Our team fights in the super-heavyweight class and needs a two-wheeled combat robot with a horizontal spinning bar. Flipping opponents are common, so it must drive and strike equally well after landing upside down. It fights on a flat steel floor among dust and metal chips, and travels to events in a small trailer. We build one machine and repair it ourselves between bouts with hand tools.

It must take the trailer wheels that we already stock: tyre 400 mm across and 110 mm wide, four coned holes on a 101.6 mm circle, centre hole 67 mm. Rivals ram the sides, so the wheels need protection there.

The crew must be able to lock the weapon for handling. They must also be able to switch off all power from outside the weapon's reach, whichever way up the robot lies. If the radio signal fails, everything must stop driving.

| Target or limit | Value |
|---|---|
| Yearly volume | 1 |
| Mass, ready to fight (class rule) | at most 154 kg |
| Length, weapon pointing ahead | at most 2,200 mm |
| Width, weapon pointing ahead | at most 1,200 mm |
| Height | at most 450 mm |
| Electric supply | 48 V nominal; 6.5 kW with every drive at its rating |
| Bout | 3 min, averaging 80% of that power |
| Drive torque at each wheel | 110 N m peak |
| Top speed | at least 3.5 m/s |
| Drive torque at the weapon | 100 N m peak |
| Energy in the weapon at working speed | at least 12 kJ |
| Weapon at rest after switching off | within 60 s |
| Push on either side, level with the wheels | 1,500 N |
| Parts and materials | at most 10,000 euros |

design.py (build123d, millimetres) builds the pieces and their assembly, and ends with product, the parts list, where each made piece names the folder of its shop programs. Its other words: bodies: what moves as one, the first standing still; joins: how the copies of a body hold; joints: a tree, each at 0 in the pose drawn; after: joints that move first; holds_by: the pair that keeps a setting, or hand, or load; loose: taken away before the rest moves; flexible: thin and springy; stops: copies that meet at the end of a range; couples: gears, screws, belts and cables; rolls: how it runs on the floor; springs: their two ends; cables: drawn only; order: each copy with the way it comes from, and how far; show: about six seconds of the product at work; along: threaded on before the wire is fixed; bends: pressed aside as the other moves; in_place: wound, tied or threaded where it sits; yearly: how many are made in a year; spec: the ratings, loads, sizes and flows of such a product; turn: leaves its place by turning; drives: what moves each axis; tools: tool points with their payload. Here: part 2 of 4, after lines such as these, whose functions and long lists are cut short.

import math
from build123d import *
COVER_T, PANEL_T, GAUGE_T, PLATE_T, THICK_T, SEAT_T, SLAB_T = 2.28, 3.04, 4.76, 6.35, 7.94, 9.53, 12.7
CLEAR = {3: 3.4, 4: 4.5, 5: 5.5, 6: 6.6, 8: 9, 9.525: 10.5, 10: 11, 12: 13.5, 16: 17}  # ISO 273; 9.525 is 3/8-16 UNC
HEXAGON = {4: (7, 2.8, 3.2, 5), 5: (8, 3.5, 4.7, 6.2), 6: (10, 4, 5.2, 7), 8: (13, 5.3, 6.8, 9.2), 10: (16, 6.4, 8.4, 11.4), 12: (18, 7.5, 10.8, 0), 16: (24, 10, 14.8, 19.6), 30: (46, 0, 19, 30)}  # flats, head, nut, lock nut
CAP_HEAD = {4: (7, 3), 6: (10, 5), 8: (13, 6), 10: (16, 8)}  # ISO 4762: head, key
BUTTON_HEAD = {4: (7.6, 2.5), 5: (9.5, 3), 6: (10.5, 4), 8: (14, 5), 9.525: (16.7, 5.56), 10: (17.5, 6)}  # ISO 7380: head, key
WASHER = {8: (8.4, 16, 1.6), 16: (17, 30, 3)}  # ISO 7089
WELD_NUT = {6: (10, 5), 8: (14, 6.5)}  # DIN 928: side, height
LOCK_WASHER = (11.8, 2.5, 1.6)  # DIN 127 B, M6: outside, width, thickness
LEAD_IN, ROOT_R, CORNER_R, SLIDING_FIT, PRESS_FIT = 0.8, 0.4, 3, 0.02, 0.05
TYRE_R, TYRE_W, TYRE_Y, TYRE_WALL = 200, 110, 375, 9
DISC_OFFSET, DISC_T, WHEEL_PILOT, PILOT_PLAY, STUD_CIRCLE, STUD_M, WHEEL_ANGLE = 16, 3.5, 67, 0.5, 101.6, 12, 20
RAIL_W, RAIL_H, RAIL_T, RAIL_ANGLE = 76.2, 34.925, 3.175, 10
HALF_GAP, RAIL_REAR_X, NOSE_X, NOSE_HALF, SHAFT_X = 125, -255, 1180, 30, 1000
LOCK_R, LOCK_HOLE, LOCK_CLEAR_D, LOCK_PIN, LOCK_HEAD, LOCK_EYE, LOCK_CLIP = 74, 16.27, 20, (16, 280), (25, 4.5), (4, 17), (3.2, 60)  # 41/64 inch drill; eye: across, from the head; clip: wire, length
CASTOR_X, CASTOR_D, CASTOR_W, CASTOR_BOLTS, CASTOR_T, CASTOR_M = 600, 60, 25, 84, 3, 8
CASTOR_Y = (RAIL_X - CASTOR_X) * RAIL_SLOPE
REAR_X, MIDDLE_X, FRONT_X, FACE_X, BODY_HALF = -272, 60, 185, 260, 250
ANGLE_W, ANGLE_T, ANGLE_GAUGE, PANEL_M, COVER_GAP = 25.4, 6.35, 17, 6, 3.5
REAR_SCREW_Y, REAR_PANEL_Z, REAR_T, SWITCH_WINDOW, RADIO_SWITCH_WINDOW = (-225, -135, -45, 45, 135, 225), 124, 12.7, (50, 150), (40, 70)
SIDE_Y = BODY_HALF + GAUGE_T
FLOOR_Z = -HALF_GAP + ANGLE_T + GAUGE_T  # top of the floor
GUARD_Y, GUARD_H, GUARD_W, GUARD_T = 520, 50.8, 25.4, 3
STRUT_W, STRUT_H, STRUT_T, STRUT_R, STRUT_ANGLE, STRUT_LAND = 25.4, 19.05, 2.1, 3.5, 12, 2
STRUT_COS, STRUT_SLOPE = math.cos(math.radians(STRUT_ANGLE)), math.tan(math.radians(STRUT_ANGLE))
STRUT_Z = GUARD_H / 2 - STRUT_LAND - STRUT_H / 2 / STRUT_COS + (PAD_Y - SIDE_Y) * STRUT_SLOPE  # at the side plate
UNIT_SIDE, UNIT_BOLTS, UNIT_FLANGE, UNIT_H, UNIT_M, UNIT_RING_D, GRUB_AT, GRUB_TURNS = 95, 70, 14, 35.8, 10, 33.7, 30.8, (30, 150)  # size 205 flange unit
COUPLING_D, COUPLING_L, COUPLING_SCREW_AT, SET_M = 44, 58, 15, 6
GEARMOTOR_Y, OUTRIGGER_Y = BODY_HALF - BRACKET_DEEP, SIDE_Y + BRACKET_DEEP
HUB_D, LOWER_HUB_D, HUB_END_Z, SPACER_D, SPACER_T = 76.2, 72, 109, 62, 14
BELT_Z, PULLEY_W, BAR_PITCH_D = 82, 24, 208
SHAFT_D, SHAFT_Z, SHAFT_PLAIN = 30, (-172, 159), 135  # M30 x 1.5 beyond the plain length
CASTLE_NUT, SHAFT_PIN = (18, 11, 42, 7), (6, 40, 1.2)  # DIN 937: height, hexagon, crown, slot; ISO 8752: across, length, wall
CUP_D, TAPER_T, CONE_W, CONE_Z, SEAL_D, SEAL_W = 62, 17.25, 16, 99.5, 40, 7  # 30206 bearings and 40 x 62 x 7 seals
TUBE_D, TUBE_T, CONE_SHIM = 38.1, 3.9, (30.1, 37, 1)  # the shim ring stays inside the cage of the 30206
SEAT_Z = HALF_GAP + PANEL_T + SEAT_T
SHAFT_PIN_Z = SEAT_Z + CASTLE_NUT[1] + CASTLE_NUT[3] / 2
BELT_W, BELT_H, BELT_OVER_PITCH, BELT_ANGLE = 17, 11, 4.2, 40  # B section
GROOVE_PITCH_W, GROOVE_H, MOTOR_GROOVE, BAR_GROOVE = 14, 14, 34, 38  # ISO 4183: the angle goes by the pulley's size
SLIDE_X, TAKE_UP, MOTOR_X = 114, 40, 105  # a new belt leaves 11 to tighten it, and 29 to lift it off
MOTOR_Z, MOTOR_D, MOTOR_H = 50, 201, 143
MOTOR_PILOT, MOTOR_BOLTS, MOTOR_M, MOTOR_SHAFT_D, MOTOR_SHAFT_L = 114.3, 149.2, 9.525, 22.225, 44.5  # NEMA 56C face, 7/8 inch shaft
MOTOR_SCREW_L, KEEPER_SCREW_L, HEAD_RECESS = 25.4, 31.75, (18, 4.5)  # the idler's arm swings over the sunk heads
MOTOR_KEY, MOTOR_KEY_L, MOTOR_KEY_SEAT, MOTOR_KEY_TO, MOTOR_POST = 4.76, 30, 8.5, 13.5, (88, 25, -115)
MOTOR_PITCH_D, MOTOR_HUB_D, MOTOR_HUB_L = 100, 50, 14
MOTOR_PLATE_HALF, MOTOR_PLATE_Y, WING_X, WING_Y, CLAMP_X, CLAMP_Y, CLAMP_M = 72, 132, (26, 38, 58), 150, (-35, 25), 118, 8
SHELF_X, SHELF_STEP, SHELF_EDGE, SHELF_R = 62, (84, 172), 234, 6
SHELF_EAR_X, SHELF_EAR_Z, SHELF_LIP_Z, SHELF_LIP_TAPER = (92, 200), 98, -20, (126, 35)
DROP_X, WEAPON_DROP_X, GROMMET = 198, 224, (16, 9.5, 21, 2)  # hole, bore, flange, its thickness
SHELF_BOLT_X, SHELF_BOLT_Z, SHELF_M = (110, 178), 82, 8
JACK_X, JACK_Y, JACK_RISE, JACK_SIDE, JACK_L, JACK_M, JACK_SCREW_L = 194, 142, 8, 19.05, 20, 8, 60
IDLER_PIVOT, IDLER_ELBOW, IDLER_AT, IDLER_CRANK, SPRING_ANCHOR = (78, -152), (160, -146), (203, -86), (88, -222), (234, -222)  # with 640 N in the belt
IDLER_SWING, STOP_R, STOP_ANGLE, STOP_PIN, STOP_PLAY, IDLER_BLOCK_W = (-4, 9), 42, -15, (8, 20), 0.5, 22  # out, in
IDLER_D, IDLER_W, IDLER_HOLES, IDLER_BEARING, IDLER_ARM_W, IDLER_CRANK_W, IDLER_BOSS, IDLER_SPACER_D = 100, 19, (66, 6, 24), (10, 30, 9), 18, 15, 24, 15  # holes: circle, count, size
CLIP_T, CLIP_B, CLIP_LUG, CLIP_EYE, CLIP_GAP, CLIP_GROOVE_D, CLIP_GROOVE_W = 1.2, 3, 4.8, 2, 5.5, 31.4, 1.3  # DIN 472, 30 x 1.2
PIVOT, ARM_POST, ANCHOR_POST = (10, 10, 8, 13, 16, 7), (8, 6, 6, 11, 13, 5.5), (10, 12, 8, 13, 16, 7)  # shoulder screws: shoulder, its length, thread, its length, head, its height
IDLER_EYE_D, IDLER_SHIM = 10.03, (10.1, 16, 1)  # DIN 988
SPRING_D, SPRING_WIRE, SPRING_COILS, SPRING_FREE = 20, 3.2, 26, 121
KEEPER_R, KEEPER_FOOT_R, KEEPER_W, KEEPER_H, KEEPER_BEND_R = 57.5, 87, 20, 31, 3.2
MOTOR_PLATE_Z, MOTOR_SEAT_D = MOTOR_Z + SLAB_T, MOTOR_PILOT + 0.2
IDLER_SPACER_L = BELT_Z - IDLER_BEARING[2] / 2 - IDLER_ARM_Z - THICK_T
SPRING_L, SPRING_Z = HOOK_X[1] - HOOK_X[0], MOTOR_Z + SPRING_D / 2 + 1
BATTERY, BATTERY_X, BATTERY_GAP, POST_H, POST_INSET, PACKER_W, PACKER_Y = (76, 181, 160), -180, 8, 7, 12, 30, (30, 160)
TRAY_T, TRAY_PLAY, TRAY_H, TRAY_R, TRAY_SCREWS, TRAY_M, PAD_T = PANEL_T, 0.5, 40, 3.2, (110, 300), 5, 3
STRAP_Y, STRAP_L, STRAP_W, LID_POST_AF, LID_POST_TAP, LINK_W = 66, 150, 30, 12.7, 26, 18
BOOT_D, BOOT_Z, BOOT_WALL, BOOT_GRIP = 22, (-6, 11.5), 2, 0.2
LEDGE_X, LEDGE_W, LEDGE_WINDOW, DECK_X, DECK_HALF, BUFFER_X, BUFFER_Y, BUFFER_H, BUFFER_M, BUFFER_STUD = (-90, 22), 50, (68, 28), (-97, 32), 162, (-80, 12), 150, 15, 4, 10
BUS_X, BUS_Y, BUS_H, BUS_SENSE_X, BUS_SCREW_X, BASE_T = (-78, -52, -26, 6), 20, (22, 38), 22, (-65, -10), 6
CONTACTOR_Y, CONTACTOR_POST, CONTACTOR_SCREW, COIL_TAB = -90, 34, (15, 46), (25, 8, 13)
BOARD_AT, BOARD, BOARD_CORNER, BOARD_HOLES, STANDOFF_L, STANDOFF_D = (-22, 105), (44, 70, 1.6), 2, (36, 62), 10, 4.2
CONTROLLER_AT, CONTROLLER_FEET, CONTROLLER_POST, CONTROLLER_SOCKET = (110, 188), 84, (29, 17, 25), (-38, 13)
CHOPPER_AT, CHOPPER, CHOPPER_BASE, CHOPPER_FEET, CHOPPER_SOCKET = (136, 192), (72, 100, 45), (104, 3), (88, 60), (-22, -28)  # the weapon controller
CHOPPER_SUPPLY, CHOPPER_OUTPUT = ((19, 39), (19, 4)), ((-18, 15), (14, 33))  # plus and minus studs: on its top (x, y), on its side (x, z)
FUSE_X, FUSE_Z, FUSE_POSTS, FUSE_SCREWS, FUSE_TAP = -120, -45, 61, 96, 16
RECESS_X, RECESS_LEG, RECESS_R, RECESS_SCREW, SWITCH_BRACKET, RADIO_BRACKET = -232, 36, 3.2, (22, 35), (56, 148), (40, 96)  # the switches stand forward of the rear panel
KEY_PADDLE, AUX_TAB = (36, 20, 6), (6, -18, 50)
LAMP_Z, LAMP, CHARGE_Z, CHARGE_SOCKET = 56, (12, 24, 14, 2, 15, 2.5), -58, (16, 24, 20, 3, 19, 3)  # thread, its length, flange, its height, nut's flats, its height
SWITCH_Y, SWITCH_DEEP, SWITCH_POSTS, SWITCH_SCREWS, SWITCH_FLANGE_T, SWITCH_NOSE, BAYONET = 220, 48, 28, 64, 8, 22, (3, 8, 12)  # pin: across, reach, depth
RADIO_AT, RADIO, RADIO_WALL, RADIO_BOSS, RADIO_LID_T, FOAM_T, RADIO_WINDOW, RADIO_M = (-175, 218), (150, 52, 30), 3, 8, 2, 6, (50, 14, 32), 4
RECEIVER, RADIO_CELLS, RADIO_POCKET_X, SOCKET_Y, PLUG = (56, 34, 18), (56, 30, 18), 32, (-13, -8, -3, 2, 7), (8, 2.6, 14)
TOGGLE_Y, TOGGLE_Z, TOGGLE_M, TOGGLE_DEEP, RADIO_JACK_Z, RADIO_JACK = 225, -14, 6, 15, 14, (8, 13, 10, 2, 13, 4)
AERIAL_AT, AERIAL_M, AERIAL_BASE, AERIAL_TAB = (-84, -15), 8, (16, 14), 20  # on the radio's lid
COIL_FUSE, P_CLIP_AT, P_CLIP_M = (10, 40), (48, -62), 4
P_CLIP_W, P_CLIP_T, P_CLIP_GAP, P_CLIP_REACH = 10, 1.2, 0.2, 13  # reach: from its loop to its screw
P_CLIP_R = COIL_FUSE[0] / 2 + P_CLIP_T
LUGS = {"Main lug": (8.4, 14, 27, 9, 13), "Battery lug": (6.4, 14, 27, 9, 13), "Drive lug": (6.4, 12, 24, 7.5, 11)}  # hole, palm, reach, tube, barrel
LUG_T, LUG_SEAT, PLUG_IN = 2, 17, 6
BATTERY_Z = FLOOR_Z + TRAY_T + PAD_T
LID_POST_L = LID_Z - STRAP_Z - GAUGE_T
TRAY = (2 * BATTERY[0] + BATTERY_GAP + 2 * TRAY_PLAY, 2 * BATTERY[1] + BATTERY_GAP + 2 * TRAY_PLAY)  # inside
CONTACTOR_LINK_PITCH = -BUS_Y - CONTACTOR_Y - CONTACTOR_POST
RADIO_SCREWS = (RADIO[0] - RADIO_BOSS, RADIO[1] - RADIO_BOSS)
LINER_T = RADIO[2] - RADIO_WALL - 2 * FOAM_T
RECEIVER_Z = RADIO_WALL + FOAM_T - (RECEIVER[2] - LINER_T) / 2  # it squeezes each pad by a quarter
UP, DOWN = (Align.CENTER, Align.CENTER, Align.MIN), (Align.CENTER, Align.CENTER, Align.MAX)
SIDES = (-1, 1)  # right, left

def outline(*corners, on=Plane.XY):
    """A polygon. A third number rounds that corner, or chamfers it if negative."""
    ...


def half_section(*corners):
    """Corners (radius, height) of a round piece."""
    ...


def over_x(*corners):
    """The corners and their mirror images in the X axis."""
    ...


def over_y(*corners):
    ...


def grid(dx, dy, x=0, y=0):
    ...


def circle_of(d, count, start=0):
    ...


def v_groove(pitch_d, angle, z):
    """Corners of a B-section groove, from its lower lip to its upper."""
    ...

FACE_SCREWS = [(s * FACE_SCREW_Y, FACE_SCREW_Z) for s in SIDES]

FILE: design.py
def make_lock_pin():
    (d, length), (head, high) = LOCK_PIN, LOCK_HEAD
    with BuildPart() as pin:
        revolve(half_section((0, -length), (d / 2 - 1.2, -length), (d / 2, 3 - length), (d / 2, 0), (head / 2, 0), (head / 2, high, -1.6), (0, high)), Axis.Z)
        with Locations(Plane((0, 0, -LOCK_EYE[1]), z_dir=(0, 1, 0))):
            Hole(LOCK_EYE[0] / 2)
    return pin.part


def make_lock_clip():
    """Its straight leg lies in the pin's eye, and its bent leg presses on the pin."""
    wire, length = LOCK_CLIP
    grip, loop, bend, y = (LOCK_PIN[0] + wire) / 2 - 0.2, 2.4 * wire, 2 * wire, 3.2 * wire
    x = math.sqrt((grip + bend) ** 2 - y ** 2)  # the bends before and behind the pin have their centres at (-x, y) and (x, y)
    back = -x - math.sqrt((bend + loop) ** 2 - (y - loop) ** 2)
    f, g, tip = loop / (loop + bend), grip / (grip + bend), length + back - loop - wire / 2
    with BuildPart() as clip:
        with BuildLine() as path:
            leg = Line((tip, 0), (back, 0))
            for end in ((back - f * (x + back), loop + f * (y - loop)), (-g * x, g * y), (g * x, g * y), (x + 0.77 * bend, y - 0.64 * bend)):
                leg = TangentArc(leg @ 1, end, tangent=leg % 1)
        with BuildSketch(Plane((tip, 0, 0), z_dir=(-1, 0, 0))):
            Circle(wire / 2)
        sweep(path=path.line)
    return clip.part


def make_weapon_shaft():
    """Stands still, and ties the two noses together. The castle nut is pinned to it, and holds it while the lock nut is tightened."""
    with BuildPart() as shaft:
        revolve(half_section((0, SHAFT_Z[0]), *[((SHAFT_D - SLIDING_FIT) / 2, z, -1.5) for z in SHAFT_Z], (0, SHAFT_Z[1])), Axis.Z)
        with Locations(Plane((0, 0, SHAFT_PIN_Z), z_dir=(0, 1, 0))):
            Hole(SHAFT_PIN[0] / 2)
    return shaft.part


def make_castle_nut():
    height, flats_high, crown, slot = CASTLE_NUT
    with BuildPart() as nut:
        add(make_nut(SHAFT_D, thin=flats_high))
        Cylinder(crown / 2, height, align=UP)
        Hole(SHAFT_D / 2)
        with Locations((0, 0, flats_high)):
            with PolarLocations(0, 3):
                Box(slot, 2 * crown, height, align=UP, mode=Mode.SUBTRACT)
    return nut.part


def make_shaft_pin():
    d, length, wall = SHAFT_PIN
    with BuildPart() as pin:
        revolve(half_section(*over_x((d / 2 - wall, length / 2), (d / 2, length / 2, -wall / 2))), Axis.Z)
        Box(0.6 * wall, d, length, align=(Align.CENTER, Align.MIN, Align.CENTER), mode=Mode.SUBTRACT)
    return pin.part


def make_shaft_spacer():
    """Between a nose and a bearing cone; the seal runs on its neck."""
    bore, length = SHAFT_D / 2 + 0.05, HALF_GAP - CONE_Z
    with BuildPart() as spacer:
        revolve(half_section((bore, 0, -LEAD_IN), (SPACER_D / 2, 0, -LEAD_IN), (SPACER_D / 2, SPACER_T, -LEAD_IN), (SEAL_D / 2, SPACER_T, ROOT_R), (SEAL_D / 2, length, -LEAD_IN), (bore, length, -ROOT_R)), Axis.Z)
    return spacer.part


def make_cone_spacer():
    # Short by one shim ring, which is picked from 0.8 to 1.4 to leave 0.05 of play with the lock nut at 150 N m (25 kN, 60 MPa here)
    with BuildPart() as tube:
        Cylinder(TUBE_D / 2, 2 * (CONE_Z - CONE_W) - CONE_SHIM[2], align=UP)
        Hole(TUBE_D / 2 - TUBE_T)
        chamfer(tube.edges().filter_by(GeomType.CIRCLE).group_by(SortBy.RADIUS)[-1], ROOT_R)
    return tube.part


RACE_APEX, RACE_ANGLE, ROLLER_LEAN, ROLLER_AT, ROLLERS = -100.12, 13.86, 11.93, 111.3, 16  # 30206


def make_bearing_cup():
    race = lambda z: 0.04 + (z - RACE_APEX) * math.tan(math.radians(RACE_ANGLE))
    with BuildPart() as cup:
        revolve(half_section((race(0), 0), (CUP_D / 2, 0, 1), (CUP_D / 2, 14), (race(14), 14)), Axis.Z)
    return cup.part


def make_bearing_cone():
    taper, low, high = math.tan(math.radians(RACE_ANGLE - ROLLER_LEAN)), 3.3, 14.2
    race = lambda z: 0.05 + (z - RACE_APEX) * math.tan(math.radians(2 * ROLLER_LEAN - RACE_ANGLE))
    with BuildPart() as cone:
        revolve(half_section((SHAFT_D / 2, TAPER_T - CONE_W), (race(low) + 0.9, TAPER_T - CONE_W), (race(low) + 0.9, low), (race(low), low), (race(high), high),
                             (race(high) + 2.6, high), (race(high) + 2.6, TAPER_T), (SHAFT_D / 2, TAPER_T, 1)), Axis.Z)
        with Locations(*[Rot(0, 0, 360 * k / ROLLERS) * Pos(0, 0, RACE_APEX) * Rot(0, ROLLER_LEAN, 0) * Pos(0, 0, ROLLER_AT) for k in range(ROLLERS)]):
            Cone((ROLLER_AT - 5.4) * taper, (ROLLER_AT + 5.4) * taper, 10.8)
    return cone.part


def make_seal():
    r, rim = SEAL_D / 2, CUP_D / 2
    with BuildPart() as seal:
        revolve(half_section((rim, 0, -0.7), (rim, SEAL_W, -0.7), (rim - 3, SEAL_W), (rim - 3, 2), (r + 2.2, 2), (r + 2.6, SEAL_W - 0.4), (r + 1.6, SEAL_W - 0.4), (r, 5), (r + 1.4, 2), (r + 1.5, 0)), Axis.Z)
    return seal.part


# ================================================================ weapon drive
MOTOR_SCREWS = circle_of(MOTOR_BOLTS, 4, -45)
SUNK_SCREWS, KEEPER_SCREWS = MOTOR_SCREWS[:2], MOTOR_SCREWS[2:]
CABLE_HOLES = [(x, s * (CONTROLLER_AT[1] + y)) for s in SIDES for x, y in ((DROP_X, -CONTROLLER_POST[1]), (WEAPON_DROP_X, 0), (DROP_X, CONTROLLER_POST[1]))]
CLAMPS = [(x, s * CLAMP_Y) for s in SIDES for x in CLAMP_X]
CLAMP_HOLES = [(SLIDE_X + x, y) for x, y in CLAMPS]
STOP_AT = circle_of(2 * STOP_R, 1, STOP_ANGLE)[0]  # from the idler's pivot
IDLER_STOP = (IDLER_PIVOT[0] + STOP_AT[0], IDLER_PIVOT[1] + STOP_AT[1])
CHOPPER_BUFFERS = grid(*CHOPPER_FEET, *CHOPPER_AT)


def make_weapon_motor():
    post_x, post_y, post_z = MOTOR_POST
    with BuildPart() as motor:
        revolve(half_section((MOTOR_SHAFT_D / 2 + 0.05, 3), (MOTOR_PILOT / 2, 3, -LEAD_IN), (MOTOR_PILOT / 2, 0), (MOTOR_D / 2, 0, 6), (MOTOR_D / 2, -95, 8), (80, -95), (78, -MOTOR_H, 10),
                             (0, -MOTOR_H), (0, -100.1), (MOTOR_SHAFT_D / 2 + 0.05, -100.1)), Axis.Z)
        with Locations((0, 0, -48)):  # cooling slots
            with PolarLocations(MOTOR_D / 2, 16):
                Box(12, 22, 40, mode=Mode.SUBTRACT)
        with Locations(Plane((post_x, 0, post_z), x_dir=(0, 1, 0), z_dir=(1, 0, 0))):  # terminal board
            Box(2 * (post_y + LUG_SEAT), 20, 24, align=DOWN)
            with GridLocations(2 * post_y, 1, 2, 1):
                Cylinder(4, 14, align=UP)
        with Locations(*MOTOR_SCREWS):
            Hole(MOTOR_M / 2, 20)
    return motor.part


MOTOR_KEY_Z = MOTOR_SHAFT_L - 3 - MOTOR_KEY_L / 2


def make_weapon_motor_rotor():
    with BuildPart() as shaft:
        revolve(half_section((0, -100), (MOTOR_SHAFT_D / 2 - 0.01, -100), (MOTOR_SHAFT_D / 2 - 0.01, MOTOR_SHAFT_L, -LEAD_IN), (0, MOTOR_SHAFT_L)), Axis.Z)
        with BuildSketch(Plane((0, MOTOR_KEY_SEAT, MOTOR_KEY_Z), x_dir=(0, 0, 1), z_dir=(0, 1, 0))):
            SlotOverall(MOTOR_KEY_L, MOTOR_KEY)
        extrude(amount=MOTOR_KEY, mode=Mode.SUBTRACT)
    return shaft.part


MOTOR_SET_Z = -MOTOR_HUB_L / 3


def make_motor_pulley():
    bore, top = MOTOR_SHAFT_D / 2, MOTOR_PITCH_D / 2 + BELT_OVER_PITCH
    with BuildPart() as pulley:
        revolve(half_section((bore, -MOTOR_HUB_L, -LEAD_IN), (MOTOR_HUB_D / 2, -MOTOR_HUB_L, -LEAD_IN), (MOTOR_HUB_D / 2, 0, 2 * ROOT_R), (top, 0, -LEAD_IN), *v_groove(MOTOR_PITCH_D, MOTOR_GROOVE, PULLEY_W / 2),
                             (top, PULLEY_W, -LEAD_IN), (bore, PULLEY_W, -LEAD_IN)), Axis.Z)
        Box(MOTOR_KEY, MOTOR_KEY_TO, 2 * PULLEY_W, align=(Align.CENTER, Align.MIN, Align.CENTER), mode=Mode.SUBTRACT)
        with Locations(Plane((0, 0, MOTOR_SET_Z), z_dir=(0, 1, 0))):
            Cylinder(SET_M / 2, MOTOR_HUB_D, align=UP, mode=Mode.SUBTRACT)
    return pulley.part


def motor_plate_outline():
    return outline(*over_x((MOTOR_PLATE_HALF, 85, 8), (WING_X[2], 105, 8), (WING_X[2], WING_Y, 4), (WING_X[1], WING_Y, 8), (WING_X[0], MOTOR_PLATE_Y, 8), (-MOTOR_PLATE_HALF, MOTOR_PLATE_Y, 8)))


def make_motor_plate():
    """Slides in its slots to tension the belt; the jack screws push on its wings."""
    with BuildPart() as plate:
        extrude(motor_plate_outline(), SLAB_T)
        Hole(MOTOR_SEAT_D / 2)
        with Locations(*KEEPER_SCREWS):
            Hole(CLEAR[MOTOR_M] / 2)
        with Locations(*[(x, y, SLAB_T) for x, y in SUNK_SCREWS]):
            CounterBoreHole(CLEAR[MOTOR_M] / 2, HEAD_RECESS[0] / 2, HEAD_RECESS[1])
        with BuildSketch():
            with Locations(*CLAMPS):
                SlotCenterToCenter(TAKE_UP, CLEAR[CLAMP_M])
        extrude(amount=SLAB_T, mode=Mode.SUBTRACT)
    return plate.part


SHELF_HALF, SHELF_Z, SHELF_OPENING = BODY_HALF - WASHER[SHELF_M][2], MOTOR_Z - GAUGE_T, MOTOR_D / 2 + 2  # shims take up the welded frame's width


def shelf_base(lip_x, ear_y):
    """The shelf's flat part, with its lip drawn out to lip_x and its ears to ear_y."""
    corners = [(lip_x, SHELF_EDGE), (SHELF_EAR_X[1], SHELF_EDGE, 2), (SHELF_EAR_X[1], ear_y), (SHELF_EAR_X[0], ear_y),
               (SHELF_EAR_X[0], SHELF_EDGE, 2), (SHELF_STEP[0], SHELF_EDGE, CORNER_R), (*SHELF_STEP, CORNER_R), (SHELF_X, SHELF_STEP[1], CORNER_R), (SHELF_X, SHELF_OPENING, CORNER_R)]
    foremost = SLIDE_X + TAKE_UP / 2
    with BuildSketch() as base:
        add(outline(*over_x(*corners, (foremost, SHELF_OPENING))))
        with Locations((foremost, 0)):
            Circle(SHELF_OPENING, mode=Mode.SUBTRACT)
        with Locations(*CABLE_HOLES):
            Circle(GROMMET[0] / 2, mode=Mode.SUBTRACT)
        with Locations(*CLAMP_HOLES, SPRING_ANCHOR, IDLER_PIVOT, IDLER_STOP):
            Circle(CLEAR[CLAMP_M] / 2, mode=Mode.SUBTRACT)
        with Locations(*CHOPPER_BUFFERS):
            Circle(CLEAR[BUFFER_M] / 2, mode=Mode.SUBTRACT)
    return base.sketch


def lip_corner(s):
    """Corners (y, z) of what is cut from one end of the lip."""
    return [(s * (SHELF_EDGE - SHELF_LIP_TAPER[0]), SHELF_LIP_Z), (s * SHELF_EDGE, SHELF_LIP_Z), (s * SHELF_EDGE, SHELF_LIP_Z + SHELF_LIP_TAPER[1])]


def make_motor_shelf():
    bend, lip, ear = SHELF_R + GAUGE_T, SHELF_LIP_Z - SHELF_Z, SHELF_EAR_Z - SHELF_Z
    lip_x, ear_y = FACE_X - bend - 0.1, SHELF_HALF - bend - 0.1
    with BuildPart() as shelf:
        extrude(shelf_base(lip_x, ear_y), GAUGE_T)
        extrude(outline((lip_x, 0), (FACE_X - GAUGE_T, 0, SHELF_R), (FACE_X - GAUGE_T, lip), (FACE_X, lip), (FACE_X, GAUGE_T, bend), (lip_x, GAUGE_T), on=Plane.XZ), SHELF_EDGE, both=True)
        for s in SIDES:
            section = [(ear_y, 0), (SHELF_HALF, 0, bend), (SHELF_HALF, ear), (SHELF_HALF - GAUGE_T, ear), (SHELF_HALF - GAUGE_T, GAUGE_T, SHELF_R), (ear_y, GAUGE_T)]
            extrude(outline(*[(s * y, *rest) for y, *rest in section], on=Plane.YZ.offset(SHELF_EAR_X[0])), SHELF_EAR_X[1] - SHELF_EAR_X[0])
            extrude(outline(*[(y, z - SHELF_Z) for y, z in lip_corner(s)], on=Plane.YZ.offset(FACE_X)), GAUGE_T, both=True, mode=Mode.SUBTRACT)
        with Locations(*[Plane((x, 0, SHELF_BOLT_Z - SHELF_Z), z_dir=(0, 1, 0)) for x in SHELF_BOLT_X]):
            Hole(CLEAR[SHELF_M] / 2)
        with Locations(*[Plane((FACE_X, y, z - SHELF_Z), z_dir=(1, 0, 0)) for y, z in FACE_SCREWS]):
            Hole(CLEAR[PANEL_M] / 2, GAUGE_T)
    return shelf.part


def make_grommet():
    hole, bore, flange, lip = GROMMET
    with BuildPart() as grommet:
        revolve(half_section(*over_x((hole / 2, GAUGE_T / 2), (flange / 2, GAUGE_T / 2), (flange / 2, GAUGE_T / 2 + lip, 0.6 * lip), (bore / 2, GAUGE_T / 2 + lip, 0.6 * lip))), Axis.Z)
    return grommet.part


def make_jack_block():
    with BuildPart() as block:
        Box(JACK_SIDE, JACK_L, JACK_SIDE, align=UP)
        with Locations(Plane((0, 0, JACK_RISE), z_dir=(1, 0, 0))):
            Hole(JACK_M / 2)
    return block.part


def from_pivot(spot):
    return (spot[0] - IDLER_PIVOT[0], spot[1] - IDLER_PIVOT[1])


def link_between(start, end, width):
    SlotCenterPoint(((start[0] + end[0]) / 2, (start[1] + end[1]) / 2), end, width)


def make_idler_block():
    """Welded to the shelf; carries the idler's pivot and its stop pin."""
    with BuildPart() as block:
        with BuildSketch():
            link_between((0, 0), STOP_AT, IDLER_BLOCK_W)
        extrude(amount=SLAB_T)
        Hole(PIVOT[2] / 2)
        with Locations(STOP_AT):
            Hole((STOP_PIN[0] - SLIDING_FIT) / 2)
    return block.part


def make_idler_arm():
    """Passes between a clamp screw and a jack block. The stop pin in its slot keeps the roller off the pulley and off the front plate."""
    elbow, roller, crank = (from_pivot(spot) for spot in (IDLER_ELBOW, IDLER_AT, IDLER_CRANK))
    play = math.degrees(STOP_PLAY / 2 / STOP_R)
    slot = Edge.make_circle(STOP_R, start_angle=STOP_ANGLE - IDLER_SWING[1] + play, end_angle=STOP_ANGLE - IDLER_SWING[0] - play)
    with BuildPart() as arm:
        with BuildSketch():
            link_between((0, 0), elbow, IDLER_ARM_W)
            link_between(elbow, roller, IDLER_ARM_W)
            link_between((0, 0), crank, IDLER_CRANK_W)
            link_between((0, 0), tuple(slot @ 0)[:2], IDLER_BOSS)
            with Locations(roller):
                Circle(IDLER_BOSS / 2)
            SlotArc(slot, STOP_PIN[0] + STOP_PLAY, mode=Mode.SUBTRACT)
        extrude(amount=THICK_T)
        Hole(IDLER_EYE_D / 2)
        with Locations(roller):
            Hole(IDLER_BEARING[0] / 2)
        with Locations(crank):
            Hole(ARM_POST[2] / 2)
    return arm.part


def make_idler_roller():
    seat, half, face = IDLER_BEARING[1] / 2 - 0.01, IDLER_W / 2, IDLER_BEARING[2] / 2  # N7
    groove = [(seat, face + CLIP_GROOVE_W), (CLIP_GROOVE_D / 2, face + CLIP_GROOVE_W), (CLIP_GROOVE_D / 2, face), (seat, face)]
    with BuildPart() as roller:
        revolve(half_section((seat - 2, -half), (IDLER_D / 2, -half, -LEAD_IN), (IDLER_D / 2, half, -LEAD_IN), (seat, half, -LEAD_IN), *groove, (seat, -face), (seat - 2, -face)), Axis.Z)
        with Locations(*circle_of(*IDLER_HOLES[:2])):
            Hole(IDLER_HOLES[2] / 2)
    return roller.part


def make_circlip():
    outer = CLIP_GROOVE_D / 2
    reach, across = outer - CLIP_LUG + CLIP_EYE, CLIP_GAP / 2 + CLIP_EYE
    turn = math.asin(across / reach)
    with BuildPart() as clip:
        with BuildSketch() as flat:
            Circle(outer + CLIP_B)
            with Locations((0, -0.2 * CLIP_B)):
                Circle(outer - 0.8 * CLIP_B, mode=Mode.SUBTRACT)
            with Locations(Rot(0, 0, math.degrees(turn)) * Pos(-CLIP_GAP / 4, -outer)):
                Rectangle(2 * CLIP_EYE + CLIP_GAP / 2, 2 * CLIP_LUG)
            mirror(about=Plane.YZ)
            Circle(outer, mode=Mode.INTERSECT)
            Rectangle(CLIP_GAP, 2 * outer, align=(Align.CENTER, Align.MAX), mode=Mode.SUBTRACT)
            fillet(flat.vertices(), 0.2 * CLIP_B)
            with Locations(*[(s * across, -reach * math.cos(turn)) for s in SIDES]):
                Circle(CLIP_EYE / 2, mode=Mode.SUBTRACT)
        extrude(amount=CLIP_T)
    return clip.part


def make_idler_spacer():
    """Welded to the arm, and tapped with it."""
    bore, outside = IDLER_BEARING[0] / 2, IDLER_SPACER_D / 2
    with BuildPart() as spacer:
        revolve(half_section((bore, 0), (outside, 0, -ROOT_R), (outside, IDLER_SPACER_L, -ROOT_R), (bore, IDLER_SPACER_L)), Axis.Z)
    return spacer.part


def make_idler_spring():
    # 350 N as drawn, and 255 N at the inner stop. A close-wound spring, drawn as its envelope with a full loop at each end
    loop = (SPRING_D - SPRING_WIRE) / 2
    with BuildPart() as spring:
        with Locations((0, 0, SPRING_L / 2)):
            Cylinder(SPRING_D / 2, SPRING_L - 1.65 * SPRING_D)
            Hole(SPRING_D / 2 - SPRING_WIRE)
        with Locations(*[Plane((0, 0, z), z_dir=(0, 1, 0)) for z in (SPRING_D / 2, SPRING_L - SPRING_D / 2)]):
            Torus(loop, SPRING_WIRE / 2)
    return spring.part


def make_belt_keeper():
    """Stands just off the belt's back, so that a slack belt stays in the motor pulley."""
    section = outline((KEEPER_FOOT_R, 0), (KEEPER_FOOT_R, PANEL_T), (KEEPER_R + PANEL_T, PANEL_T, KEEPER_BEND_R), (KEEPER_R + PANEL_T, KEEPER_H), (KEEPER_R, KEEPER_H), (KEEPER_R, 0, KEEPER_BEND_R + PANEL_T), on=Plane.XZ)
    with BuildPart() as keeper:
        extrude(section, KEEPER_W / 2, both=True)
        with Locations((MOTOR_BOLTS / 2, 0)):
            Hole(CLEAR[MOTOR_M] / 2)
    return keeper.part


def make_belt():
    """Round the motor pulley, past the idler on the slack side, and round the bar pulley."""
    wheels = [(Vector(0, 0), MOTOR_PITCH_D / 2), (Vector(*IDLER_AT) - Vector(MOTOR_X, 0), -IDLER_D / 2 - BELT_OVER_PITCH), (Vector(SHAFT_X - MOTOR_X, 0), BAR_PITCH_D / 2)]
    runs = []
    for (a, r), (b, s) in zip(wheels, wheels[1:] + wheels[:1]):
        way = (b - a).normalized().rotate(Axis.Z, -math.degrees(math.asin((s - r) / (b - a).length)))
        left = Vector(-way.Y, way.X)
        runs.append((a - left * r, b - left * s, way))
    start, _, way = runs[0]
    root = BELT_W / 2 - BELT_H * math.tan(math.radians(BELT_ANGLE / 2))
    with BuildPart() as belt:
        with BuildLine() as pitch_line:
            for (a, b, along), (c, _, _) in zip(runs, runs[1:] + runs[:1]):
                Line(a, b)
                TangentArc(b, c, tangent=along)
        section = outline(*over_x((BELT_OVER_PITCH, BELT_W / 2), (BELT_OVER_PITCH - BELT_H, root)), on=Plane(start, x_dir=(way.Y, -way.X, 0), z_dir=way))
        sweep(section, pitch_line.wire())
    return belt.part


# ================================================================ batteries and electrics
BATTERY_POSTS = [(BATTERY[0] / 2 - POST_INSET, s * (BATTERY[1] / 2 - POST_INSET)) for s in SIDES]  # minus, plus


def make_battery():
    with BuildPart() as battery:
        with BuildSketch():
            RectangleRounded(*BATTERY[:2], 4)
        extrude(amount=BATTERY[2])
        with BuildSketch(Plane.XY.offset(BATTERY[2] - 20)):  # seam of the lid
            Rectangle(*BATTERY[:2])
            RectangleRounded(BATTERY[0] - 1.6, BATTERY[1] - 1.6, 3.2, mode=Mode.SUBTRACT)
        extrude(amount=1.5, mode=Mode.SUBTRACT)
        with Locations(*[(x, y, BATTERY[2] + POST_H) for x, y in BATTERY_POSTS]):
            Cylinder(8, POST_H, align=DOWN)
            Hole(3, 12)
    return battery.part


def make_battery_tray():
    """Four lips, with open corners."""
    x, y = TRAY[0] / 2, TRAY[1] / 2
    lips = lambda half, on: outline(*over_y((half + TRAY_T, 0, TRAY_R + TRAY_T), (half + TRAY_T, TRAY_H), (half, TRAY_H), (half, TRAY_T, TRAY_R)), on=on)
    with BuildPart() as tray:
        extrude(lips(x, Plane.XZ), y - 3 * TRAY_R, both=True)
        extrude(lips(y, Plane.YZ), x - 3 * TRAY_R, both=True)
        with GridLocations(*TRAY_SCREWS, 2, 2):
            Hole(CLEAR[TRAY_M] / 2)
        with GridLocations(1, 2 * STRAP_Y, 1, 2):
            Hole(CLEAR[PANEL_M] / 2)
    return tray.part


def make_battery_pad():
    with BuildPart() as pad:
        with BuildSketch():
            RectangleRounded(TRAY[0] - 3 * TRAY_R, TRAY[1] - 3 * TRAY_R, 2 * CORNER_R)
        extrude(amount=PAD_T)
        with GridLocations(*TRAY_SCREWS, 2, 2):
            Hole(6)
        with GridLocations(1, 2 * STRAP_Y, 1, 2):
            Hole(4)
    return pad.part


def make_battery_packer():
    """Glued to one block; it fills the gap to the next, so that the four stand as one in the tray."""
    with BuildPart() as packer:
        with BuildSketch():
            RectangleRounded(PACKER_W, BATTERY[2], CORNER_R)
        extrude(amount=BATTERY_GAP)
    return packer.part


def make_terminal_boot():
    """Covers a battery's post and lug, and grips the screw's head."""
    (low, high), (_, palm, reach, tube, _), head = BOOT_Z, LUGS["Battery lug"], LUG_T + LOCK_WASHER[2]
    along = (Align.MIN, Align.CENTER, Align.MIN)
    with BuildPart() as boot:
        with Locations((0, 0, low)):
            Cylinder(BOOT_D / 2, high - low, align=UP)
            Box(reach, palm + 2 * BOOT_WALL + 0.4, high - low, align=along)
        fillet(boot.edges().group_by(Axis.Z)[-1], BOOT_WALL / 2)
        with Locations((0, 0, low)):
            Cylinder(BOOT_D / 2 - BOOT_WALL, head + 0.1 - low, align=UP, mode=Mode.SUBTRACT)
            Cylinder((CAP_HEAD[6][0] - BOOT_GRIP) / 2, head + 6 - low, align=UP, mode=Mode.SUBTRACT)
        with Locations((palm / 2, 0, low)):
            Box(reach, palm + 0.4, tube + 0.4 - low, align=along, mode=Mode.SUBTRACT)
    return boot.part


def make_battery_strap():
    with BuildPart() as strap:
        with BuildSketch():
            RectangleRounded(STRAP_L, STRAP_W, 2 * CORNER_R)
        extrude(amount=GAUGE_T)
        Hole(CLEAR[PANEL_M] / 2)
    return strap.part


def make_lid_post():
    """Is the nut of a battery strap, and carries the lid."""
    with BuildPart() as post:
        with BuildSketch():
            RegularPolygon(LID_POST_AF / 2, 6, major_radius=False)
        extrude(amount=LID_POST_L)
        with Locations((0, 0, 0), (0, 0, LID_POST_L)):
            Hole(PANEL_M / 2, LID_POST_TAP)
    return post.part


def make_contactor_link():
    with BuildPart() as link:
        with BuildSketch():
            SlotCenterToCenter(CONTACTOR_LINK_PITCH, LINK_W)
        extrude(amount=PANEL_T)
        with GridLocations(CONTACTOR_LINK_PITCH, 1, 2, 1):
            Hole(CLEAR[8] / 2)
    return link.part


DECK_BUFFERS = [(x, s * BUFFER_Y) for s in SIDES for x in BUFFER_X]
DECK_BOLTS = [(x, 0) for x in BUS_SCREW_X] + [(BUS_X[3] + s * CONTACTOR_SCREW[0], CONTACTOR_Y + s * CONTACTOR_SCREW[1]) for s in SIDES]
STANDOFFS = grid(*BOARD_HOLES, *BOARD_AT)


def make_deck():
    with BuildPart() as deck:
        extrude(outline(*over_x((DECK_X[1], DECK_HALF, 2 * CORNER_R), (DECK_X[0], DECK_HALF, 2 * CORNER_R))), PANEL_T)
        with Locations(*DECK_BUFFERS, *DECK_BOLTS):
            Hole(CLEAR[BUFFER_M] / 2)
        with Locations(*STANDOFFS):
            Hole(STANDOFF_D / 2)
    return deck.part


BUS_STUDS = [(BUS_X[k], s * BUS_Y, h) for s, h, ks in zip(SIDES, BUS_H, ((1, 3), (0, 3))) for k in ks]
BUS_TAPS = [(BUS_X[k], s * BUS_Y, h) for s, h, ks in zip(SIDES, BUS_H, ((0, 2), (1, 2))) for k in ks]


def make_distribution_block():
    """The plus bar is on the right; the minus bar stands higher, so that a lead can cross."""
    x0, x1 = BUS_X[0] - LUG_SEAT, BUS_SENSE_X + 6
    with BuildPart() as block:
        with Locations(((x0 + x1) / 2, 0)):
            Box(x1 - x0, 2 * BUS_Y, BASE_T, align=UP)
        for s, h in zip(SIDES, BUS_H):
            with Locations(((x0 + x1) / 2, s * BUS_Y)):
                Box(x1 - x0, 2 * LUG_SEAT, h, align=UP)
        with Locations(*BUS_STUDS):
            Cylinder(4, 14, align=UP)
        with Locations(*BUS_TAPS):
            Hole(3, 12)
        with Locations(*[(x, 0, BUS_H[1]) for x in BUS_SCREW_X]):
            CounterBoreHole(CLEAR[4] / 2, 5, BUS_H[1] - BASE_T)
    return block.part


def make_contactor():
    with BuildPart() as contactor:
        with BuildSketch():
            RectangleRounded(42, 2 * CONTACTOR_SCREW[1] + 12, 5)
        extrude(amount=BASE_T)
        Box(20, 2 * (CONTACTOR_POST + LUG_SEAT), BUS_H[0], align=UP)
        Cylinder(21, 42, align=UP)
        fillet(contactor.edges().group_by(Axis.Z)[-1], 4)
        with Locations(*[(0, s * CONTACTOR_POST, BUS_H[0]) for s in SIDES]):
            Cylinder(4, 14, align=UP)
        with Locations(*[(COIL_TAB[0], s * COIL_TAB[1], COIL_TAB[2]) for s in SIDES]):
            Box(10, 6, 4, align=(Align.MAX, Align.CENTER, Align.CENTER))
        with Locations(*[(s * CONTACTOR_SCREW[0], s * CONTACTOR_SCREW[1]) for s in SIDES]):
            Hole(CLEAR[4] / 2)
    return contactor.part


CONTROLLER_TAPS = [(x, y, CONTROLLER_POST[2]) for x, y in grid(2 * CONTROLLER_POST[0], 2 * CONTROLLER_POST[1])]


def make_speed_controller():
    """Motor terminals and signal socket at the rear, supply at the front, fan on top."""
    with BuildPart() as controller:
        with BuildSketch():
            RectangleRounded(CONTROLLER_FEET + 16, CONTROLLER_FEET + 16, 8)
        extrude(amount=3)
        with BuildSketch():
            RectangleRounded(-2 * CONTROLLER_SOCKET[0], 70, 4)
        extrude(amount=CONTROLLER_POST[2] - 3)
        with BuildSketch():
            RectangleRounded(40, 44, 3)
        extrude(amount=48)
        with BuildSketch(Plane.XY.offset(48)):  # fan
            Circle(18.5)
            Circle(8, mode=Mode.SUBTRACT)
            with PolarLocations(13, 7):
                Rectangle(14, 3, rotation=25, mode=Mode.SUBTRACT)
        extrude(amount=-10, mode=Mode.SUBTRACT)
        with Locations(*CONTROLLER_TAPS):
            Cylinder(6.5, 3, align=DOWN)
            Hole(3, 12)
        with Locations((CONTROLLER_SOCKET[0], 0, CONTROLLER_SOCKET[1])):
            Box(2 * PLUG_IN, PLUG[0], PLUG[1], mode=Mode.SUBTRACT)
        with GridLocations(CONTROLLER_FEET, CONTROLLER_FEET, 2, 2):
            Hole(CLEAR[BUFFER_M] / 2)
    return controller.part

CHOPPER_STUDS = [Plane((x, y, CHOPPER[2]), x_dir=(1, 0, 0), z_dir=(0, 0, 1)).location for x, y in CHOPPER_SUPPLY] + [Plane((x, CHOPPER[1] / 2, z), x_dir=(1, 0, 0), z_dir=(0, 1, 0)).location for x, z in CHOPPER_OUTPUT]


def make_weapon_controller():
    """Hangs under the shelf: supply and signal on its top, the motor's leads on its side."""
    with BuildPart() as controller:
        with BuildSketch():
            RectangleRounded(CHOPPER_BASE[0], CHOPPER[1], 6)
        extrude(amount=CHOPPER_BASE[1])
        with BuildSketch():
            RectangleRounded(*CHOPPER[:2], 4)
        extrude(amount=CHOPPER[2])
        with Locations((0, -CHOPPER[1] / 2, CHOPPER[2])):  # cooling ribs
            with GridLocations(8, 1, 7, 1):
                Box(4, 24, CHOPPER[2] - 2 * CHOPPER_BASE[1], align=DOWN, mode=Mode.SUBTRACT)
        with Locations(*CHOPPER_STUDS):
            Cylinder(4, 14, align=UP)
        with Locations((*CHOPPER_SOCKET, CHOPPER[2])):
            Box(*PLUG[:2], 2 * PLUG_IN, mode=Mode.SUBTRACT)
        with GridLocations(*CHOPPER_FEET, 2, 2):
            Hole(CLEAR[BUFFER_M] / 2)
    return controller.part


FUSE_H = BODY_HALF - SWITCH_Y - LUGS["Main lug"][3] / 2


def make_fuse():
    with BuildPart() as fuse:
        with BuildSketch():
            RectangleRounded(FUSE_SCREWS + 18, 2 * LUG_SEAT, 5)
        extrude(amount=FUSE_H - 8)
        with Locations((0, 0, FUSE_H)):  # the ANL link on its two posts
            Box(FUSE_POSTS + 2 * LUG_SEAT, 2 * LUG_SEAT, 8, align=DOWN)
            Box(34, 22, 10)
            with GridLocations(FUSE_POSTS, 1, 2, 1):
                Cylinder(4, 14, align=UP)
        with GridLocations(FUSE_SCREWS, 1, 2, 1):
            Hole(PANEL_M / 2, FUSE_TAP)
    return fuse.part


def make_coil_fuse():
    """In the lead to the radio switch board."""
    d, length = COIL_FUSE
    with BuildPart() as holder:
        revolve(half_section(*over_x((d / 2, length / 2 - 6), (d / 4, length / 2), (1, length / 2))), Axis.Z)
    return holder.part


def make_p_clip():
    legs = P_CLIP_REACH + P_CLIP_W / 2
    with BuildPart() as clip:
        with BuildSketch(Plane.XZ):
            Rectangle(legs, 2 * P_CLIP_T + P_CLIP_GAP, align=Align.MIN)
            with Locations((0, P_CLIP_R)):
                Circle(P_CLIP_R)
                Circle(P_CLIP_R - P_CLIP_T, mode=Mode.SUBTRACT)
            with Locations((0, P_CLIP_T)):
                Rectangle(legs, P_CLIP_GAP, align=Align.MIN, mode=Mode.SUBTRACT)
        extrude(amount=P_CLIP_W / 2, both=True)
        with Locations((P_CLIP_REACH, 0)):
            Hole(CLEAR[P_CLIP_M] / 2)
    return clip.part


def recess_bracket(width, height, holes):
    """An angle on a side plate. X runs inward from the plate, Z to the rear; holes are (distance from the plate, y, size)."""
    section = outline((width, 0), (width, PANEL_T), (PANEL_T, PANEL_T, RECESS_R), (PANEL_T, RECESS_LEG), (0, RECESS_LEG), (0, 0, RECESS_R + PANEL_T), on=Plane.XZ)
    with BuildPart() as bracket:
        extrude(section, height / 2, both=True)
        for x, y, d in holes:
            with Locations((x, y)):
                Hole(d / 2)
        with Locations(*[Plane((0, s * RECESS_SCREW[1], RECESS_SCREW[0]), z_dir=(1, 0, 0)) for s in SIDES]):
            Hole(CLEAR[PANEL_M] / 2)
    return bracket.part


SWITCH_AT, LAMP_AT, CHARGE_AT = [(BODY_HALF - SWITCH_Y, -z) for z in (0, LAMP_Z, CHARGE_Z)]
SWITCH_HOLES = [(SWITCH_AT[0], s * SWITCH_SCREWS / 2) for s in SIDES]
TOGGLE_AT, RADIO_JACK_AT = [(BODY_HALF - TOGGLE_Y, z) for z in (TOGGLE_Z, RADIO_JACK_Z)]


def make_switch_bracket():
    return recess_bracket(*SWITCH_BRACKET, [(*SWITCH_AT, SWITCH_NOSE + 1), (*LAMP_AT, LAMP[0] + 0.2), (*CHARGE_AT, CHARGE_SOCKET[0] + 0.2), *[(*hole, CLEAR[PANEL_M]) for hole in SWITCH_HOLES]])


def make_radio_bracket():
    return recess_bracket(*RADIO_BRACKET, [(*TOGGLE_AT, TOGGLE_M + 0.2), (*RADIO_JACK_AT, RADIO_JACK[0] + 0.2)])


def panel_bush(sizes):
    """Threaded barrel and flange of a lamp or socket; the panel's face is at z = 0."""
    m, length, flange, high = sizes[:4]
    revolve(half_section(*shank(m, length), (flange / 2, 0), (flange / 2, high, -high / 3), (0, high)), Axis.Z)


def make_power_lamp():
    with BuildPart() as lamp:
        panel_bush(LAMP)
        with Locations((0, 0, LAMP[3])):  # lens
            Cone(4, 3, 1.5, align=UP)
    return lamp.part


def make_charging_socket():
    with BuildPart() as socket:
        panel_bush(CHARGE_SOCKET)
        with Locations(*[(x, 0, CHARGE_SOCKET[3]) for x in (-3, 3)], (0, 5, CHARGE_SOCKET[3])):  # two sunk contacts and the keyway
            Hole(1.3, 12)
    return socket.part


def make_radio_jack():
    with BuildPart() as jack:
        panel_bush(RADIO_JACK)
        with Locations((0, 0, RADIO_JACK[3])):
            Hole(2.9, 10)
            Cylinder(1, 10, align=DOWN)
    return jack.part


def make_panel_nut(sizes):
    m, *_, flats, high = sizes
    with BuildPart() as nut:
        extrude(hexagon(flats), high)
        Hole(m / 2)
    return nut.part


def make_master_switch():
    with BuildPart() as switch:
        with BuildSketch():
            SlotOverall(SWITCH_SCREWS + 18, 30)
        extrude(amount=SWITCH_FLANGE_T)
        Cylinder(25, SWITCH_DEEP - 3, align=UP)
        fillet(switch.edges().group_by(Axis.Z)[-1], 2)
        Cylinder(SWITCH_NOSE / 2, 16, align=DOWN)
        with Locations((0, 0, SWITCH_DEEP)):  # terminal board
            Box(SWITCH_POSTS + 2 * LUG_SEAT, 22, 8, align=DOWN)
            with GridLocations(SWITCH_POSTS, 1, 2, 1):
                Cylinder(4, 14, align=UP)
        with Locations(*[(s * AUX_TAB[0], *AUX_TAB[1:]) for s in SIDES]):  # tabs of the auxiliary contact
            Box(4, 2, 8, align=DOWN)
        Hole(5.05, 20.1)
        pin, reach, depth = (size + 0.1 for size in BAYONET)
        with Locations((0, 0, BAYONET[2])):  # the key goes in turned by a quarter, and is caught once it is on
            Cylinder(reach, pin, mode=Mode.SUBTRACT)
            Box(pin, reach, depth + 16, align=(Align.CENTER, Align.MIN, Align.MAX), mode=Mode.SUBTRACT)
        with GridLocations(SWITCH_SCREWS, 1, 2, 1):
            Hole(CLEAR[PANEL_M] / 2, SWITCH_FLANGE_T)
    return switch.part


def make_master_key():
    with BuildPart() as key:
        Cylinder(5, 40)
        with Locations(Plane((0, 0, BAYONET[2]), z_dir=(1, 0, 0))):
            Cylinder(BAYONET[0] / 2, BAYONET[1] - 0.2, align=UP)
        with BuildSketch(Plane.XZ):
            with Locations((0, -28)):
                RectangleRounded(*KEY_PADDLE[:2], 6)
        extrude(amount=KEY_PADDLE[2] / 2, both=True)
    return key.part


def make_radio_box():
    length, width, height = RADIO
    with BuildPart() as box:
        with BuildSketch():
            RectangleRounded(length, width, RADIO_BOSS / 2)
        extrude(amount=height)
        extrude(radio_room(0, Plane.XY.offset(RADIO_WALL)), height, mode=Mode.SUBTRACT)
        with Locations(*[(x, y, height) for x, y in grid(*RADIO_SCREWS)]):
            Hole(2.4 / 2, 10)
        with GridLocations(2 * RADIO_WINDOW[0], 1, 2, 1):
            Hole(CLEAR[RADIO_M] / 2)
    return box.part


def radio_room(play, on=Plane.XY):
    """The inside of the radio box, between its corner bosses."""
    x, y, boss = RADIO[0] / 2 - RADIO_WALL - play, RADIO[1] / 2 - RADIO_WALL - play, RADIO_BOSS - RADIO_WALL
    return outline(*over_x(*over_y((x, y - boss), (x - boss, y - boss, 3), (x - boss, y))), on=on)


def radio_windows():
    with BuildSketch() as windows:
        with GridLocations(2 * RADIO_WINDOW[0], 1, 2, 1):
            RectangleRounded(*RADIO_WINDOW[1:], 2)
    return windows.sketch


def make_radio_lid():
    with BuildPart() as lid:
        with BuildSketch():
            RectangleRounded(*RADIO[:2], RADIO_BOSS / 2)
            SlotCenterPoint((AERIAL_AT[0] + AERIAL_TAB / 2, AERIAL_AT[1]), AERIAL_AT, AERIAL_TAB)
        extrude(amount=RADIO_LID_T)
        extrude(radio_windows(), RADIO_LID_T, mode=Mode.SUBTRACT)
        with GridLocations(*RADIO_SCREWS, 2, 2):
            Hole(CLEAR[3] / 2)
        with Locations(AERIAL_AT):
            Hole(CLEAR[AERIAL_M] / 2)
    return lid.part


def make_foam_pad():
    with BuildPart() as pad:
        extrude(radio_room(0.2), FOAM_T)
        extrude(radio_windows(), FOAM_T, mode=Mode.SUBTRACT)
    return pad.part


def make_foam_liner():
    with BuildPart() as liner:
        extrude(radio_room(0.2), LINER_T)
        for s, size in zip(SIDES, (RADIO_CELLS, RECEIVER)):
            with Locations((s * RADIO_POCKET_X, 0)):
                Box(*size, align=UP, mode=Mode.SUBTRACT)
    return liner.part


def make_receiver():
    with BuildPart() as receiver:
        Box(*RECEIVER, align=UP)
        fillet(receiver.edges().filter_by(Axis.Z), 2)
        with Locations(*[(RADIO_WINDOW[0] - RADIO_POCKET_X, y, RECEIVER[2]) for y in SOCKET_Y]):
            Box(*PLUG[:2], 2 * PLUG_IN, mode=Mode.SUBTRACT)
    return receiver.part


def make_radio_battery():
    with BuildPart() as pack:
        Box(*RADIO_CELLS, align=UP)
        fillet(pack.edges().filter_by(Axis.Y), 5)
    return pack.part


def make_servo_plug():
    with BuildPart() as plug:
        Box(PLUG[0], PLUG[1] + PRESS_FIT, PLUG[2], align=UP)
        chamfer(plug.edges().filter_by(Axis.Z).group_by(Axis.Y)[-1], 0.6)  # keyed
    return plug.part


def make_radio_switch_board():
    with BuildPart() as board:
        with BuildSketch():
            RectangleRounded(*BOARD[:2], BOARD_CORNER)
        extrude(amount=BOARD[2])
        with GridLocations(*BOARD_HOLES, 2, 2):
            Hole(3.2 / 2)
    return board.part


def make_toggle_switch():
    with BuildPart() as switch:
        Box(13, 8, 10, align=DOWN)
        with GridLocations(8, 1, 2, 1):  # solder tags
            Box(0.8, 2, TOGGLE_DEEP, align=DOWN)
        Cylinder(TOGGLE_M / 2, 9, align=UP)
        Cone(1, 1.5, 19, align=UP)
    return switch.part


def make_aerial():
    r, high = AERIAL_BASE[0] / 2, AERIAL_BASE[1]
    with BuildPart() as aerial:
        revolve(half_section((0, -14), (AERIAL_M / 2, -14), (AERIAL_M / 2, 0), (r, 0), (r, high, 2), (4.5, 22), (3, 100, 2), (0, 100)), Axis.Z)
    return aerial.part


def make_lug(kind):
    hole, palm, reach, tube, barrel = LUGS[kind]
    with BuildPart() as lug:
        with BuildSketch():
            Circle(palm / 2)
            with Locations((palm / 4, 0)):
                Rectangle(palm / 2 + 0.2, palm)
            Circle(hole / 2, mode=Mode.SUBTRACT)
        extrude(amount=LUG_T)
        with BuildSketch(Plane.YZ.offset(palm / 2)):  # the flat palm opens into the tube
            with Locations((0, LUG_T / 2)):
                RectangleRounded(palm, LUG_T, 0.2 * LUG_T)
        with BuildSketch(Plane.YZ.offset(reach - barrel)):
            with Locations((0, tube / 2)):
                RectangleRounded(tube, tube, tube / 2 - 0.02)
        loft()
        with Locations(Plane((reach, 0, tube / 2), z_dir=(1, 0, 0))):
            Cylinder(tube / 2, barrel, align=DOWN)
            Cylinder(tube / 2 - LUG_T / 2, barrel, align=DOWN, mode=Mode.SUBTRACT)
        with Locations((reach - barrel + 1.3, 0, tube)):  # to see that the wire is home
            Cylinder(0.8, tube, mode=Mode.SUBTRACT)
    return lug.part


def make_buffer():
    with BuildPart() as buffer:
        Cylinder(BUFFER_H / 2, BUFFER_H, align=UP)
        with Locations((0, 0, BUFFER_H / 2)):
            Cylinder(BUFFER_M / 2, BUFFER_H + 2 * BUFFER_STUD)
    return buffer.part


# ================================================================ standard fasteners
def hexagon(flats, on=Plane.XY):
    with BuildSketch(on) as shape:
        RegularPolygon(flats / 2, 6, major_radius=False)
    return shape.sketch


def shank(m, length):
    return [(0, -length), (m / 2, -length, -min(0.6, 0.12 * m)), (m / 2, 0)]


def hexagon_envelope(flats, height):
    """What is left of a hexagon when its corners are chamfered at 30 degrees."""
    corner, drop = flats * 0.6, flats * 0.1 * math.tan(math.radians(30))
    return half_section((0, 0), (flats / 2 - 0.01, 0), (corner, drop), (corner, height - drop), (flats / 2 - 0.01, height), (0, height))


def make_cap_screw(m, length):
    head, key = CAP_HEAD[m]
    with BuildPart() as screw:
        revolve(half_section(*shank(m, length), (head / 2, 0), (head / 2, m, -0.09 * m), (0, m)), Axis.Z)
        extrude(hexagon(key, Plane.XY.offset(m)), -0.55 * m, mode=Mode.SUBTRACT)
    return screw.part


def make_button_screw(m, length):
    (head, key), high = BUTTON_HEAD[m], 0.55 * m
    with BuildPart() as screw:
        revolve(half_section(*shank(m, length), (head / 2, 0), (head / 2, 0.15 * high), (0.36 * head, high, 0.55 * high), (0, high)), Axis.Z)
        extrude(hexagon(key, Plane.XY.offset(high)), -0.6 * high, mode=Mode.SUBTRACT)
    return screw.part


def make_countersunk_screw(m, length):
    with BuildPart() as screw:
        revolve(half_section(*shank(m, length)[:2], (m / 2, -0.62 * m), (1.12 * m, 0), (0, 0)), Axis.Z)
        extrude(hexagon(BUTTON_HEAD[m][1]), -0.4 * m, mode=Mode.SUBTRACT)
    return screw.part


def make_pan_screw(d, length):
    with BuildPart() as screw:
        revolve(half_section(*shank(d, length), (2.75, 0), (2.75, 2.4, 1.3), (0, 2.4)), Axis.Z)
        with Locations(Pos(0, 0, 2.4), Pos(0, 0, 2.4) * Rot(0, 0, 90)):
            Box(2.8, 0.6, 2.6, mode=Mode.SUBTRACT)
    return screw.part


def make_hex_bolt(m, length):
    flats, head = HEXAGON[m][:2]
    with BuildPart() as bolt:
        extrude(hexagon(flats), head)
        revolve(hexagon_envelope(flats, head), Axis.Z, mode=Mode.INTERSECT)
        revolve(half_section(*shank(m, length), (0, 0)), Axis.Z)
    return bolt.part


def make_threaded_rod(m, length):
    with BuildPart() as rod:
        revolve(half_section(*shank(m, length), (0, 0)), Axis.Z)
    return rod.part


def make_nut(m, locking=False, thin=None):
    flats, _, height, with_insert = HEXAGON[m]
    height = thin or height
    with BuildPart() as nut:
        extrude(hexagon(flats), height)
        revolve(hexagon_envelope(flats, height), Axis.Z, mode=Mode.INTERSECT)
        if locking:
            with Locations((0, 0, height)):
                Cone(0.47 * flats, 0.4 * flats, with_insert - height, align=UP)
        Hole(m / 2)
    return nut.part


def make_weld_nut(m):
    side, height = WELD_NUT[m]
    with BuildPart() as nut:
        Box(side, side, height, align=UP)
        chamfer(nut.edges().filter_by(Axis.Z), 0.1 * side)
        Hole(m / 2)
    return nut.part


def make_lock_washer():
    outside, width, thick = LOCK_WASHER
    with BuildPart() as washer:
        Cylinder(outside / 2, thick, align=UP)
        Hole(outside / 2 - width)
        with Locations(Location((outside / 2, 0, thick / 2), (30, 0, 0))):  # the slanting split
            Box(outside / 2, 0.4, 4 * thick, mode=Mode.SUBTRACT)
    return washer.part


def make_ring(bore, outside, height):
    """Washers, spacers, standoffs and bearing rings."""
    with BuildPart() as ring:
        Cylinder(outside / 2, height, align=UP)
        Hole(bore / 2)
    return ring.part


def make_set_screw(m, length):
    with BuildPart() as screw:
        revolve(half_section(*shank(m, length), (0, 0)), Axis.Z)
        extrude(hexagon(m / 2), -m / 2, mode=Mode.SUBTRACT)
    return screw.part


def make_shoulder_screw(d, length, m, thread, head, high):
    with BuildPart() as screw:
        revolve(half_section(*shank(m, thread), ((d - SLIDING_FIT) / 2, 0), ((d - SLIDING_FIT) / 2, length), (head / 2, length), (head / 2, length + high, -0.4), (0, length + high)), Axis.Z)
        extrude(hexagon(d / 2, Plane.XY.offset(length + high)), -high / 2, mode=Mode.SUBTRACT)
    return screw.part


def make_dowel(d, length):
    with BuildPart() as dowel:
        Cylinder(d / 2, length, align=UP)
        chamfer(dowel.edges().filter_by(GeomType.CIRCLE), 0.1 * d)
    return dowel.part


def make_key(width, height, length):
    with BuildPart() as key:
        with BuildSketch():
            SlotOverall(length, width)
        extrude(amount=height)
        chamfer(key.edges().filter_by(Plane.XY), 0.3)
    return key.part


# ================================================================ where everything stands
X, Y, Z = Vector(1, 0, 0), Vector(0, 1, 0), Vector(0, 0, 1)


def spot(x, y, z):
    return Vector(x, y, z + TYRE_R)


def on(origin, up=Z, ahead=None):
    """A frame with its Z along up and its X along ahead."""
    return Plane(origin, x_dir=ahead or (Y if abs(Vector(up).X) > 0.9 else X), z_dir=up).location


def place(x, y, z, up=Z, ahead=None):
    return on(spot(x, y, z), up, ahead)


def each(frames, spots, z=0, up=Z, ahead=None):
    """The spots (x, y) of every frame, at height z."""
    return [frame * on((x, y, z), up, ahead) for frame in frames for x, y in spots]


def stacked(frames, *heights, up=Z):
    return [frame * on((0, 0, z), up) for frame in frames for z in heights]


def flat_at(spots, z, up=Z):
    return [place(x, y, z, up) for x, y in spots]


HEADING = Rot(0, 0, -90)
AXLES = [place(0, 0, 0, Y * s, X * -s) for s in SIDES]  # Z points outward, Y up
GEARMOTORS = [place(0, s * GEARMOTOR_Y, 0, Y * s) for s in SIDES]
WHEELS = [axle * Rot(0, 0, WHEEL_ANGLE) for axle in AXLES]
NOSES = [place(0, 0, s * HALF_GAP, Z * s) for s in SIDES]  # lower, upper
CASTORS = each(NOSES, [(CASTOR_X, s * CASTOR_Y) for s in SIDES], RAIL_T)
CASTOR_HOLES = [(s * CASTOR_BOLTS / 2, 0) for s in SIDES]
STRUTS = [place(x * (FACE_X - STRUT_W / 2), s * SIDE_Y, t * STRUT_Z, Vector(0, -s * STRUT_SLOPE, -t), Vector(0, s, -t * STRUT_SLOPE)) for s in SIDES for x in SIDES for t in SIDES]
FRONT_STRUTS = [n for n, strut in enumerate(STRUTS, 1) if strut.position.X > 0]
GUARDS = [place(0, s * (GUARD_Y - GUARD_W), 0, Y * s) for s in SIDES]
ROTOR = place(SHAFT_X, 0, 0)
ROTOR_ENDS = [ROTOR * on((0, 0, 0), Z * s) for s in SIDES]
SHAFT_ENDS = [place(SHAFT_X, 0, 0, Z * s) for s in SIDES]
MOTOR = place(MOTOR_X, 0, 0)
FACE, BACK = place(FACE_X, 0, 0, X), place(REAR_X - REAR_T, 0, 0, X)  # X to the left, Y up
FUSE = place(FUSE_X, -BODY_HALF, FUSE_Z, Y, Z)
MASTER = place(RECESS_X, -SWITCH_Y, 0, X, Z)
SWITCH_RECESS, RADIO_RECESS = [place(RECESS_X, s * BODY_HALF, 0, -X, Y * -s) for s in SIDES]
LOCK, LOCK_LIFT = ROTOR * Pos(LOCK_R, 0, SEAT_Z), LOCK_PIN[1] + RAIL_H
RADIO_BOX = place(*RADIO_AT, FLOOR_Z)
CONTROLLERS = [place(CONTROLLER_AT[0], s * CONTROLLER_AT[1], FLOOR_Z + BUFFER_H) for s in SIDES]
WEAPON_CONTROLLER = place(*CHOPPER_AT, SHELF_Z - BUFFER_H, -Z)
BLOCKS = [place(x, y, BATTERY_Z, Z, X * (1 if x > BATTERY_X else -1)) for x, y in grid(BATTERY[0] + BATTERY_GAP, BATTERY[1] + BATTERY_GAP, BATTERY_X)]  # posts outward
LUG_TURNS = {"rear right": (165, 200), "front right": (160, 240), "rear left": (160, 195), "front left": (120, 200)}  # of the minus and the plus lug on each block
RECEIVER_TOP = RECEIVER_Z + RECEIVER[2]
UNIT_HOLES = grid(UNIT_BOLTS, UNIT_BOLTS)
